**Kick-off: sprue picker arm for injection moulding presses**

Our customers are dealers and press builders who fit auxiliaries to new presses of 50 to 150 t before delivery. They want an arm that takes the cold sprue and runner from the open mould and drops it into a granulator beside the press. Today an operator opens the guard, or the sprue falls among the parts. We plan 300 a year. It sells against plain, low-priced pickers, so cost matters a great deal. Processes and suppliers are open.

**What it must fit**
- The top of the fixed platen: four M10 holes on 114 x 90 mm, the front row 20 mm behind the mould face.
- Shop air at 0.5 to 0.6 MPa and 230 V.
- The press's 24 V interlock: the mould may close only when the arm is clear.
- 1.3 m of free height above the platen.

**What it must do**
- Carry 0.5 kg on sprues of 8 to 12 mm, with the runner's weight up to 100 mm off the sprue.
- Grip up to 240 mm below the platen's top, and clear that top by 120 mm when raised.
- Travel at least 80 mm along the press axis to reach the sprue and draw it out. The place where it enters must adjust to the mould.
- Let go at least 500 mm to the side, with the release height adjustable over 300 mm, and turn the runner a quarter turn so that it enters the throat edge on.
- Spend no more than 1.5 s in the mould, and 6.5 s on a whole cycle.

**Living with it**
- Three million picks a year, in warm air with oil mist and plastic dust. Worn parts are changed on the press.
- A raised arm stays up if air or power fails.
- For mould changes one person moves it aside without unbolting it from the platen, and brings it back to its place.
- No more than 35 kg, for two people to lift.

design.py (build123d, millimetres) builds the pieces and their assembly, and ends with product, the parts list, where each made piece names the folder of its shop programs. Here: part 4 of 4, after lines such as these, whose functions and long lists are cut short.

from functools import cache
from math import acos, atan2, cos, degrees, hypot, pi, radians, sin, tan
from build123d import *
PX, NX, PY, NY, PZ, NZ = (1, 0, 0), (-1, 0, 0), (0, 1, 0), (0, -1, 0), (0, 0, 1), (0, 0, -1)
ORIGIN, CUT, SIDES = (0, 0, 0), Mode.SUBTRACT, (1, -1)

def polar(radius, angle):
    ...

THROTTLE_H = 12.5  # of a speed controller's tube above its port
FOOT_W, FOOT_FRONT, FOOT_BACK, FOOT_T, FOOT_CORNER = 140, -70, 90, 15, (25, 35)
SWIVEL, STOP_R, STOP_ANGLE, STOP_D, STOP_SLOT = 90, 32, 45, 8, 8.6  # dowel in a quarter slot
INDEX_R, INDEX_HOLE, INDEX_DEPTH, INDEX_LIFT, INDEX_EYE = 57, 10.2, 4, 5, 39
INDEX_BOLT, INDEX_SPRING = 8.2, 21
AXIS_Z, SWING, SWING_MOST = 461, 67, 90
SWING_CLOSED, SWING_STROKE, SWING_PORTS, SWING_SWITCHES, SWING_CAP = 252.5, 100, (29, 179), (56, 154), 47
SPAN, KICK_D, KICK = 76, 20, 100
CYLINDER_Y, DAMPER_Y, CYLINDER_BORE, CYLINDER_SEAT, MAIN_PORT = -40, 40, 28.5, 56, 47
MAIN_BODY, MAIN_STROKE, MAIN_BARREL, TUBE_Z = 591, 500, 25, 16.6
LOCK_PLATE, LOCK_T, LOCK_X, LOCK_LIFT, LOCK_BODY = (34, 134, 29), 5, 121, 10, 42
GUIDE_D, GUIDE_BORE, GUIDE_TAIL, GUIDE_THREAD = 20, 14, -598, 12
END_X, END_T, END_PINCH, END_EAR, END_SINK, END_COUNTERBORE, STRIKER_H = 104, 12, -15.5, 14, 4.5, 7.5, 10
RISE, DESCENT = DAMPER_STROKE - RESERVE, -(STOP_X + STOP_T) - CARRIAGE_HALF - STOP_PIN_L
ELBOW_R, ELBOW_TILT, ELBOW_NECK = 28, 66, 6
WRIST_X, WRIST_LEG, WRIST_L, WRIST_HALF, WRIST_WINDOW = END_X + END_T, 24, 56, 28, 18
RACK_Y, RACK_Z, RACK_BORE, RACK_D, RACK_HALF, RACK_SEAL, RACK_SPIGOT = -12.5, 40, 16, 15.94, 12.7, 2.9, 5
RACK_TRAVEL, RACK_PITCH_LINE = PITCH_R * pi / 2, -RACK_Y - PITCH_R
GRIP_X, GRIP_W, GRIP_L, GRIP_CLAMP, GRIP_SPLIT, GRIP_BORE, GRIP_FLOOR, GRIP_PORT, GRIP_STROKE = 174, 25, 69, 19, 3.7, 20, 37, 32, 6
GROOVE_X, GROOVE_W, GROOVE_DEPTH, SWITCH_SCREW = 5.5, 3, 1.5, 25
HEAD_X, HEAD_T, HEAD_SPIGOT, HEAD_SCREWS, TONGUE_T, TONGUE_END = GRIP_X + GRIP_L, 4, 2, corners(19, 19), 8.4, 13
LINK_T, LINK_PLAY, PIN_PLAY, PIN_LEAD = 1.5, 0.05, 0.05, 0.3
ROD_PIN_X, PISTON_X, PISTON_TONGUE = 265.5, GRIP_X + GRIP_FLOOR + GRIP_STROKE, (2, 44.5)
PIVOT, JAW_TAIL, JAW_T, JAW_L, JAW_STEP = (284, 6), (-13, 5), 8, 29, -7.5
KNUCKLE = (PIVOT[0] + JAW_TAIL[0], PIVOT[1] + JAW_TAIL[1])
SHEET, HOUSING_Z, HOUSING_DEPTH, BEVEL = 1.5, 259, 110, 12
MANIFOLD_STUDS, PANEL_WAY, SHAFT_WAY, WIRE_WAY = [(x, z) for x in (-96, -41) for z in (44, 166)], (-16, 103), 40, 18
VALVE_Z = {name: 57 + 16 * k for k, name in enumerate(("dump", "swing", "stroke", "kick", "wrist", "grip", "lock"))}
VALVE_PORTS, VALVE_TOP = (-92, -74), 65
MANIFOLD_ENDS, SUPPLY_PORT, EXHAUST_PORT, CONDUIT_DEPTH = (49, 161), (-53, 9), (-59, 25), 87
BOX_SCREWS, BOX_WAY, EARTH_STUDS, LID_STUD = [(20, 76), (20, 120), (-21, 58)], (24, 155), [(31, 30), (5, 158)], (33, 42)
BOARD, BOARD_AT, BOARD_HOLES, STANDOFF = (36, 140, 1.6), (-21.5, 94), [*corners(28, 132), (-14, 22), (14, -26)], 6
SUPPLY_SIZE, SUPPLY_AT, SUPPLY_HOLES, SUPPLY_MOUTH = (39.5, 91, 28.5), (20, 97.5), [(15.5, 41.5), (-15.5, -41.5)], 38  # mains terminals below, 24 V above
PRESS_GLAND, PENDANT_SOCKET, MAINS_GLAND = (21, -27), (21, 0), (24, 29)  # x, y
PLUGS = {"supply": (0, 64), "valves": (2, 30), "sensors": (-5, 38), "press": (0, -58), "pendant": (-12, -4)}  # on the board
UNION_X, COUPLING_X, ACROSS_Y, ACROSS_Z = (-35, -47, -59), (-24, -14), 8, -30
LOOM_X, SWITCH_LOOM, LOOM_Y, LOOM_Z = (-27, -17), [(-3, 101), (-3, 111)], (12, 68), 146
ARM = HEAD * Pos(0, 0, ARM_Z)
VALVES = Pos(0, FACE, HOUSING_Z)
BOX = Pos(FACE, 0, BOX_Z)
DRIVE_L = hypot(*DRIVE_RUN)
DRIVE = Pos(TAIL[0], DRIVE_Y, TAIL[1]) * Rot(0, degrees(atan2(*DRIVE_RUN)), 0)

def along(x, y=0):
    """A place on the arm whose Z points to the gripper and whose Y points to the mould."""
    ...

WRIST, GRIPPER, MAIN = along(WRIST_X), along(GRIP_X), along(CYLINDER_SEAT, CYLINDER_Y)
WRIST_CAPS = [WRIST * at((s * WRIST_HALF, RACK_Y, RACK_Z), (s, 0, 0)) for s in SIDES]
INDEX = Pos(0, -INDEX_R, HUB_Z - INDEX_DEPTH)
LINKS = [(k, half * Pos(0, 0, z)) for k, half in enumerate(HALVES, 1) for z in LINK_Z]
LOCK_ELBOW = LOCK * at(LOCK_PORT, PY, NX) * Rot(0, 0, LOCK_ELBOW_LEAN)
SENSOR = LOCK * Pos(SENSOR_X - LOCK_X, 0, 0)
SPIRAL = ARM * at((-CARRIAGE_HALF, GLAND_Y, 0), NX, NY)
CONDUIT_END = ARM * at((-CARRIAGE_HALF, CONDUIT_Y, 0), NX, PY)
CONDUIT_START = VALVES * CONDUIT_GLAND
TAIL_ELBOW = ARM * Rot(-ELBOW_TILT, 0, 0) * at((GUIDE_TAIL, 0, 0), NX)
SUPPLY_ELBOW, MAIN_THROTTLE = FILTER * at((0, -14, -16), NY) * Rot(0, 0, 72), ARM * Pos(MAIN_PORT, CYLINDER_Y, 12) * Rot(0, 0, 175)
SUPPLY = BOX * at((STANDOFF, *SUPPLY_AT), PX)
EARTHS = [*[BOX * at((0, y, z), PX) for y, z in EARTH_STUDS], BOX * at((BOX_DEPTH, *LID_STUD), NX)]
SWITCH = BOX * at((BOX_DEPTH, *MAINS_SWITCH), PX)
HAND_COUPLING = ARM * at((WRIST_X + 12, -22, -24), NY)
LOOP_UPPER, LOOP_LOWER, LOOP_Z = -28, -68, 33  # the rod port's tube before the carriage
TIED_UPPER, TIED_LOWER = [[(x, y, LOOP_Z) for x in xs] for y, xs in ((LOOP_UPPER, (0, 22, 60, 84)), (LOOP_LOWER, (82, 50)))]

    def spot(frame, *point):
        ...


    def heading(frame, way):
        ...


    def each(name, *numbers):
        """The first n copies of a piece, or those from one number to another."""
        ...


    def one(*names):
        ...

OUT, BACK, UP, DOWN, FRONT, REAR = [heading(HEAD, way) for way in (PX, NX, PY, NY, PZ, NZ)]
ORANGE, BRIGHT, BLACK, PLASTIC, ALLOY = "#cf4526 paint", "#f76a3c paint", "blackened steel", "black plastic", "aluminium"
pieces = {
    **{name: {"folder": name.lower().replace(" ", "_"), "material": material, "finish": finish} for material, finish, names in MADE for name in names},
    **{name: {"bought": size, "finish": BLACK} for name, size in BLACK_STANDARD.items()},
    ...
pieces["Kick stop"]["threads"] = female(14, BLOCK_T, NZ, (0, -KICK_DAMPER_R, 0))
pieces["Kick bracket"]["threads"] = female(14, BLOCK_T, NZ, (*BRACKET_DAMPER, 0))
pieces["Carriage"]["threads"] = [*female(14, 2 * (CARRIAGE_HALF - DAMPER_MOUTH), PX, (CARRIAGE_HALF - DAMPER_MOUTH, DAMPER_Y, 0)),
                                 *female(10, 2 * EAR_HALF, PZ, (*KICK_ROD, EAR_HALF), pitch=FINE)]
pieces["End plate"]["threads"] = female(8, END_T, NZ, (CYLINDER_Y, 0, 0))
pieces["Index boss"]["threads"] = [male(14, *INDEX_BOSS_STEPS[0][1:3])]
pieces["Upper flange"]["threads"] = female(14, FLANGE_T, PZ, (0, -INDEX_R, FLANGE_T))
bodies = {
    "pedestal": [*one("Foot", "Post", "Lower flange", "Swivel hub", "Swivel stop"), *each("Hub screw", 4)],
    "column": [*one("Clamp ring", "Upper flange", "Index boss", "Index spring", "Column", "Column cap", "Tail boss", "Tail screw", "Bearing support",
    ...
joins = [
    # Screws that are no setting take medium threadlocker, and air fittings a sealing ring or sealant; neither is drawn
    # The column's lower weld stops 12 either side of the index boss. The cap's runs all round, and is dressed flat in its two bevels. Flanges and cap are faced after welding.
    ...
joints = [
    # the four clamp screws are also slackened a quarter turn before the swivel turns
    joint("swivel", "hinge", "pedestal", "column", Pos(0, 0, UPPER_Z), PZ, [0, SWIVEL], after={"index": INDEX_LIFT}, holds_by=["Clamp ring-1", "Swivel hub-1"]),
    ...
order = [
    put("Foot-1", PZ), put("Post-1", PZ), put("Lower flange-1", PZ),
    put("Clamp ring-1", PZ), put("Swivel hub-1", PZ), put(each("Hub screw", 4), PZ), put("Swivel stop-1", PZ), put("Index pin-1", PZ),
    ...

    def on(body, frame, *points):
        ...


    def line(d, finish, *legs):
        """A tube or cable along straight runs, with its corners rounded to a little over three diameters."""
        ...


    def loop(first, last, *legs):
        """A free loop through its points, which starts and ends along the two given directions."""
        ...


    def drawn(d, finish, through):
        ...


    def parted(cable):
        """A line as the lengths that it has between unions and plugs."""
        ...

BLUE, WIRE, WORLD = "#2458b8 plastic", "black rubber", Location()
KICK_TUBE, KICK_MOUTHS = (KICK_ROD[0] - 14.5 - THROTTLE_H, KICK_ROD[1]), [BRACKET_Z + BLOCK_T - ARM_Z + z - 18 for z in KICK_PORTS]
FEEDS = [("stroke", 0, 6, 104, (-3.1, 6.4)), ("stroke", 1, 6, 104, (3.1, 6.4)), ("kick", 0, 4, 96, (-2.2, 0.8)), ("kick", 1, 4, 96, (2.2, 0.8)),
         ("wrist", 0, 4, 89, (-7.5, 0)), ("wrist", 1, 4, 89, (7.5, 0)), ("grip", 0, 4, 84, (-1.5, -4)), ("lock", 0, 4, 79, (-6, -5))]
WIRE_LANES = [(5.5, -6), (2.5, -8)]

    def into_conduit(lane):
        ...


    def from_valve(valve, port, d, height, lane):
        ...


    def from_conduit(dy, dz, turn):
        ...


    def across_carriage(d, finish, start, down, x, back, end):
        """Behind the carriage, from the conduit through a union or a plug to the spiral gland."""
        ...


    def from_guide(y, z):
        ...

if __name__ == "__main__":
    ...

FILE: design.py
    def plug(name, dy=0, height=24):
        y, z = (a + b for a, b in zip(BOARD_AT, PLUGS[name]))
        return on("column", BOX, (STANDOFF + BOARD[2], y + dy, z), (height, y + dy, z))

    def terminal(end, side):
        return on("column", SUPPLY, *[(4 * side, end * (SUPPLY_MOUTH + out), 10) for out in (9, 0)])

    def from_cord(dx, dy):
        return on("column", BOX, *[(MAINS_GLAND[0] + dx, MAINS_GLAND[1] + dy, z) for z in (10, 17)])

    def lug(stud, side):
        """Where a core leaves its ring terminal, above or below an earth nut."""
        return [("column", (EARTHS[stud] * Pos(0, 0, SHEET + 1)).position + Vector(0, 0, 4.5 * side))]

    def switch_tab(side):
        return on("column", SWITCH, (3 * side, 0, -27), (3 * side, 0, -17))

    def through_column(a, b, height):
        return [*on("column", BOX, *[(x, BOX_WAY[0] + a, BOX_WAY[1] + b) for x in (height, -30)]), *on("column", VALVES, *[(PANEL_WAY[0] + a, y, PANEL_WAY[1] + b) for y in (a - 24, LOOM_Y[0])])]

    def from_sensors(dy, height, a, b):
        return [*plug("sensors", dy, height), *on("column", BOX, (height, dy - 18, BOX_WAY[1] + b)), *through_column(a, b, height)]

    # Air: shop air at 0.5 to 0.6 MPa -> hand valve -> filter regulator -> 8 mm tube -> dump valve -> manifold; the exhaust leaves by the silencer.
    #   Swing and stroke (6 mm tubes), wrist and grip (4 mm) have closed-centre valves, the kick (4 mm) an exhaust-centre one. Each has two coils; the wrist's go with the swing's.
    #   Both ports of swing, stroke, kick and wrist have a meter-out speed controller.
    #   The drop lock has a 3/2 valve of its own: it is drawn only for a stroke, and springs in below the raised arm after it, and whenever air or power fails.
    # 230 V, 0.3 A: a cord and gland of its own -> mains switch in the live core -> fused power supply, all behind the partition; tray, lid and 0 V each have an earth stud.
    # 24 V, 1.3 A: power supply -> relay board J1, fuse F1 -> pendant (J2, 0.1 A), sensors (J4) and buzzer.
    # Stop rail, 24 V, 12 coils of 75 mA, 7 at a time: the pendant's stop button (J2), the press's stop contact and the fence's door switch (both J5) in series -> dump valve's coil, all other coils (J3, Q1 to Q9),
    #   and the permits for mould (K1) and ejector (K2). With this rail cut the manifold is vented and no axis starts: swing, stroke, wrist and jaws hold where they are,
    #   the kick goes limp, the lock springs in and both permits drop. Buttons on the swing's speed controllers let its trapped air out.
    # The arm sensor or the swung-out switch pulls in K3 and K4 without the pendant: K3 lies in series with K1, and K4 tells the press that the mould area is free.
    #   The stop button's second contact goes dry to the press. The press cable has 13 cores of 0.25 mm2, all at 24 V.
    # Two swing switches, the arm sensor and the grip switch each plug into a loom in the valve housing, which goes to J4 and on to the pendant's inputs by J2.
    #   The lines that flex with the arm part at unions and plugs behind the carriage, and the grip switch at the wrist.
    # Leads end in keyed plugs on the board and in ring terminals on the studs, which are not drawn
    cables = [
        line(8, BLUE, on("column", SUPPLY_ELBOW, (18, 0, 18), (58, 0, 18)), on("column", VALVES, (*SUPPLY_PORT, 41))),
        line(6, BLUE, on("column", VALVES, (VALVE_PORTS[1], VALVE_TOP, VALVE_Z["swing"]), (VALVE_PORTS[1], 92, VALVE_Z["swing"]), (-55, 90, -15)),
             on("swing barrel", DRIVE, (-46, 27 + THROTTLE_H, SWING_PORTS[0]), (-18, 27 + THROTTLE_H, SWING_PORTS[0]))),
        line(6, BLUE, on("column", VALVES, (VALVE_PORTS[0], VALVE_TOP, VALVE_Z["swing"]), (VALVE_PORTS[0], 104, VALVE_Z["swing"]), (-52, 104, 48)),
             on("swing barrel", DRIVE, (-42, 27 + THROTTLE_H, SWING_PORTS[1]), (-18, 27 + THROTTLE_H, SWING_PORTS[1]))),
        *[from_valve(*feed) for feed in FEEDS],
        drawn(25, PLASTIC, loop(heading(CONDUIT_START, PZ), OUT, on("column", CONDUIT_START, (0, 0, 10), (0, 0, 40)),
                                on("column", WORLD, (-162, 120, 590), (-233, 55, 615), (-291, -40, 598)), on("carriage", WORLD, (-306, -120, 556), (-274, -215, 496), (-203, -283, 452)),
                                on("carriage", CONDUIT_END, (0, 0, 50), (0, 0, 13)))),
        # main cylinder: tail port along the barrel, rod port in a loop before the carriage
        line(6, BLUE, from_conduit(5, -1, -55), on("carriage", ARM, (-48, -75, 31), (-49, -38, 27), (-70, CYLINDER_Y, TUBE_Z), (CYLINDER_SEAT - MAIN_BODY - 0.5, CYLINDER_Y, TUBE_Z))),
        line(6, BLUE, from_conduit(-3, 5, -46), on("carriage", ARM, (-49, -81, 40), (-52, -45, 39), (-14, LOOP_UPPER, LOOP_Z), *TIED_UPPER, (107, LOOP_UPPER, LOOP_Z),
                                                      (107, LOOP_LOWER, LOOP_Z), *TIED_LOWER, (13, LOOP_LOWER, LOOP_Z)),
             on("carriage", MAIN_THROTTLE, (35, 0, THROTTLE_H), (18, 0, THROTTLE_H))),
        # kick cylinder: rolling loops behind the carriage
        line(4, BLUE, from_conduit(1, -4, -38), on("carriage", ARM, (-45, -81, -70)), on("frame", ARM, (-30, -103, -70), (-30, -103, 26), (*KICK_TUBE, 52), (*KICK_TUBE, KICK_MOUTHS[0]))),
        line(4, BLUE, from_conduit(-3, -4, -48), on("carriage", ARM, (-59, -93, -72)), on("frame", ARM, (-35, -105, -72), (-35, -105, 36), (-55, -87, 66), (-53, -82, 166), (*KICK_TUBE, 197), (*KICK_TUBE, KICK_MOUTHS[1]))),
        # drop lock and arm sensor
        line(4, BLUE, from_conduit(-7, -4, -36), on("carriage", ARM, (-30, -84, -41), (-28, -30, -42), (24, 30, -32), (32, 84, -20), (60, 101, -19)), on("carriage", LOCK_ELBOW, (26, 0, 7), (14, 0, 7))),
        line(2.5, WIRE, from_conduit(8, -4, -49), on("carriage", ARM, (-30, -66, -24), (-29, -36, -25), *[(COUPLING_X[1], y, ACROSS_Z) for y in (-22, ACROSS_Y, 32)], (30, 30, -26),
                                                    (33, 86, -14), (58, 104, -4)), on("carriage", SENSOR, (0, 6, 34), (0, 6, 20))),
        # wrist, gripper and grip switch: across the carriage, along the wrapped bundle and down the guide tube
        across_carriage(4, BLUE, (0, 0, -42), -64, UNION_X[0], -36, (2.6, 0)),
        across_carriage(4, BLUE, (2, -8, -46), -77, UNION_X[1], -34, (0, -2.6)),
        across_carriage(4, BLUE, (-4, 0, -40), -82, UNION_X[2], -35, (-2.6, 0)),
        across_carriage(2.5, WIRE, (-8, 1, -36), -80, COUPLING_X[0], -45, (0, 3)),
        drawn(9, "#8c3416 plastic", [
            *loop(BACK, BACK, on("carriage", SPIRAL, (0, 0, -7), (0, 0, 82))),
            *loop((Vector(BACK) + Vector(REAR) * 0.4), heading(TAIL_ELBOW, PZ), on("carriage", ARM, (-182, 89, -7), (-280, 70, -70)), on("arm", ARM, (-465, 40, -100)),
                  on("arm", TAIL_ELBOW, (2 * ELBOW_R, 0, -10))),
            *[("arm", Vector(spot(TAIL_ELBOW, ELBOW_R + x, 0, ELBOW_NECK + z)), Vector(heading(TAIL_ELBOW, (-z, 0, x)))) for x, z in (polar(ELBOW_R, a) for a in range(0, 181, 45))],
            *loop(OUT, OUT, on("arm", ARM, (GUIDE_TAIL + 20, 0, 0), (END_X, 0, 0)))]),
        *[line(4, BLUE, from_guide(2.2 * s, 2), on("arm", ARM, (WRIST_X + 15, 3 * s, 34), (WRIST_X + 12, 40 * s, 34), (WRIST_X + RACK_Z, 40 * s, 30), (WRIST_X + RACK_Z, 40 * s, RACK_Y + 14))) for s in SIDES],
        line(4, BLUE, from_guide(0, -2), on("arm", ARM, (WRIST_X + 16, -2, -38), (150, -38, -42)), on("hand", ARM, (178, -34, -24), (179, -19.5, 0), (GRIP_X + GRIP_PORT - 14, -19.5, 0))),

        line(2.5, WIRE, from_guide(-3.5, -2), on("arm", HAND_COUPLING, (0, 0, -22), ORIGIN, (0, 0, 34)), on("arm", ARM, (142, -52, 12)),
             on("hand", ARM, (184, -24, 20), (193, -GROOVE_X, 17), (GRIP_X + SWITCH_SCREW, -GROOVE_X, 14.5))),
        # relay board to valves and sensors
        line(5, WIRE, plug("valves", 0, 34), on("column", BOX, (34, -12, BOX_WAY[1])), through_column(0, 0, 34)[:-1], on("column", VALVES, (PANEL_WAY[0], 30, PANEL_WAY[1]))),
        *[line(2.5, WIRE, from_sensors(2 * s - 4, 28.5 + 1.5 * s, 2.5 * s, 4.5), on("column", VALVES, *[(x, LOOM_Y[0], z) for z in (124, LOOM_Z, 176)]), into_conduit(lane))
          for s, x, lane in zip(SIDES, LOOM_X[::-1], WIRE_LANES)],
        *[line(2.5, WIRE, from_sensors(2 * s + 4, 22.5 + 1.5 * s, 2.5 * s, -4.5), on("column", VALVES, *[(x, y, lane) for y in (20, LOOM_Y[1], 96 - 3 * s)]),
               on("swing barrel", DRIVE, (-26, 51 - 2 * s, 105 + 3 * s), (0, 26, z + 28 * s), (0, 26, z + 12 * s))) for s, z, (x, lane) in zip(SIDES, SWING_SWITCHES, SWITCH_LOOM)],
        # press cable, pendant socket and 24 V
        line(7, WIRE, on("column", BOX, (*PRESS_GLAND, -67), (*PRESS_GLAND, 9))),
        line(5, "grey plastic", on("column", BOX, (*PRESS_GLAND, 9)), plug("press", 0, 24)[::-1]),
        line(5, "grey plastic", on("column", BOX, (*PENDANT_SOCKET, 9), (25, -4, 17), (32, -14, 26), (32, -30, 70)), plug("pendant", 0, 32)[::-1]),
        *[line(2, colour, plug("supply", 1.25 * s, 19), on("column", BOX, (16, -2, 151 - 1.5 * s)), terminal(1, -s)) for s, colour in zip(SIDES, (PLASTIC, "red plastic"))],
        line(2, "green plastic", lug(1, -1), on("column", BOX, (14, 7, 152)), terminal(1, -1)),
        # mains; the three cores to the lid lie in loops, so that it can be taken off
        line(7, WIRE, on("column", BOX, (*MAINS_GLAND, -40), (*MAINS_GLAND, 10))),
        line(2, "brown plastic", from_cord(0, -2), on("column", BOX, (28, 27, 30), (30, 30, 50), (2, 31, 51), (6, 22, 22)), switch_tab(1)),
        line(2, "brown plastic", switch_tab(-1)[::-1], on("column", BOX, (7, 5, 51), (32, 6, 66), (39, 20, 50), (18, 18, 43)), terminal(-1, -1)),
        line(2, "light blue plastic", from_cord(2, 0), on("column", BOX, (23, 28, 34)), terminal(-1, 1)),
        line(2, "green plastic", from_cord(-1, 2), on("column", BOX, (6, 31, 24)), lug(0, -1)),
        line(2, "green plastic", lug(0, 1), on("column", BOX, (4, 31, 42), (19, 26, 58), (30, 37, 60), (11, 38, 39), (19, 37, 22), (37, 33, 29)), lug(2, -1)),
    ]

    product = {
        "name": "Swing-arm sprue picker",
        "yearly": 300,
        "pieces": pieces, "bodies": bodies, "joins": joins, "joints": joints, "order": order, "cables": [length for cable in cables for length in parted(cable)],
        "loops": [{"between": ["swing rod", "frame"], "at": spot(DRIVE, 0, 0, DRIVE_L), "axis": FRONT},
                  *[{"between": [f"link {k}", f"jaw {side}"], "at": spot(place, *KNUCKLE, LINK_T / 2), "axis": FRONT} for k, (side, place) in enumerate(LINKS, 1)]],
        "couples": [{"follows": "wrist", "drive": "wrist piston", "ratio": 90 / RACK_TRAVEL, "between": ["Pinion shaft-1", "Wrist rack-1"]}],
        "followers": [{"joint": f"{name} damper", "between": pair, "toward": 1} for name, pair in (
            ("front", ["Absorber plunger-1", "Carriage-1"]), ("rear", ["Absorber plunger-2", "Carriage-1"]),
            ("up", ["Absorber plunger-3", "Striker-1"]), ("down", ["Long absorber plunger-1", "Stop block-1"]))],
        # The swing ends on the cushions of its cylinder, which are not listed
        "stops": [*[{"joint": "swivel", "at": angle, "between": one("Swivel stop", "Upper flange")} for angle in (0, SWIVEL)],
                  {"joint": "index", "at": 0, "between": one("Index pin", "Lower flange")}, {"joint": "index", "at": INDEX_LIFT, "between": one("Index pin", "Index boss")},
                  {"joint": "kick", "at": 0, "between": one("Carriage", "Stop collar")}, {"joint": "kick", "at": KICK, "between": ["Carriage-1", "Stop collar-2"]},
                  {"joint": "stroke", "at": -RISE, "between": one("Main rod", "Main cylinder")}, {"joint": "stroke", "at": DESCENT, "between": one("Stop block", "Stop pin")},
                  {"joint": "wrist piston", "at": 0, "between": ["Wrist piston-2", "Wrist cap-2"]}, {"joint": "wrist piston", "at": RACK_TRAVEL, "between": one("Wrist piston", "Wrist cap")},
                  {"joint": "grip", "at": -GRIP_STROKE, "between": one("Gripper piston", "Gripper body")}, {"joint": "grip", "at": 0, "between": each("Jaw", 2)}],
        "springs": [{"copy": "Index spring-1", "from": ["index", spot(INDEX, 0, 0, INDEX_BOLT)], "to": ["column", spot(INDEX, 0, 0, INDEX_BOLT + INDEX_SPRING)]},
                    {"copy": "Gripper spring-1", "from": ["piston", spot(along(PISTON_X + 10))], "to": ["hand", spot(along(HEAD_X - HEAD_SPIGOT))]}],
        # Rated at 0.5 MPa and peak at 0.6 MPa: swing, kick and stroke on the rod side, the swing at the shortest lever of this setting, lock and grip less their springs
        "drives": [{"joint": "swing", "by": one("Swing cylinder", "Swing rod"), "rated": 18, "peak": 22, "speed": 150},
                   {"joint": "kick", "by": one("Kick cylinder", "Kick rod"), "rated": 206, "peak": 247, "speed": 500},
                   {"joint": "stroke", "by": one("Main cylinder", "Main rod"), "rated": 132, "peak": 158, "speed": 2000},
                   {"joint": "lock", "by": one("Lock cylinder", "Lock pin"), "rated": 57, "peak": 72, "speed": 100},
                   {"joint": "wrist piston", "by": one("Wrist body", "Wrist piston"), "rated": 100, "peak": 120, "speed": 45},
                   {"joint": "grip", "by": one("Gripper body", "Gripper piston"), "rated": 119, "peak": 150, "speed": 100}],
        "tools": [{"on": "Gripper head-1", "at": spot(ARM, PIVOT[0] + 20, 0, 0), "payload_kg": 0.5}],
        # One cycle of 5.5 s at full stroke. Descent, kick and rise overlap the mould's opening and the ejector's strokes; grip and kick back, the take-out, need 0.3 s
        "show": [{"move": move, "seconds": seconds} for move, seconds in (
            ({"lock": LOCK_LIFT, "grip": -GRIP_STROKE}, 0.15), ({"stroke": -RISE}, 0.1), ({"swing": -SWING, "kick": KICK, "lock": 0}, 0.6),  # air on, and over the mould
            ({"lock": LOCK_LIFT}, 0.1), ({"stroke": DESCENT}, 0.35), ({"kick": 0}, 0.25), ({"grip": -2}, 0.1), ({"kick": KICK}, 0.2), ({"stroke": -RISE}, 0.35),  # take the sprue
            ({"lock": 0}, 0.1), ({"swing": SWING_MOST - SWING, "wrist piston": RACK_TRAVEL}, 1), ({"lock": LOCK_LIFT}, 0.1),
            ({"stroke": DESCENT}, 0.5), ({"grip": -GRIP_STROKE}, 0.2), ({"stroke": -RISE}, 0.5),  # drop it beside the press
            ({"lock": 0}, 0.1), ({"swing": 0, "wrist piston": 0, "kick": 0}, 0.8))],
        "stands": False, "mounted": ["Foot-1"], "edge": [0, -1, -FOOT_FRONT],  # bolted on the fixed platen, at its edge over the mould
        "spec": {"grams": 30000,
                 "flows": [{"of": "air", "bar": 6, "in": spot(WRIST_CAPS[0], 0, 0, 1), "out": spot(WRIST_CAPS[0], 0, 0, -8), "bore": 3},
                           {"of": "air", "bar": 6, "in": spot(GRIPPER, -8, 0, GRIP_PORT), "out": spot(GRIPPER, 0, 0, GRIP_FLOOR + 3), "bore": 3}],
                 "volts": 230, "watts": 30, "loads": [{"in": copy, "bar": 6} for copy in one("Wrist body", "Gripper body")]},
    }
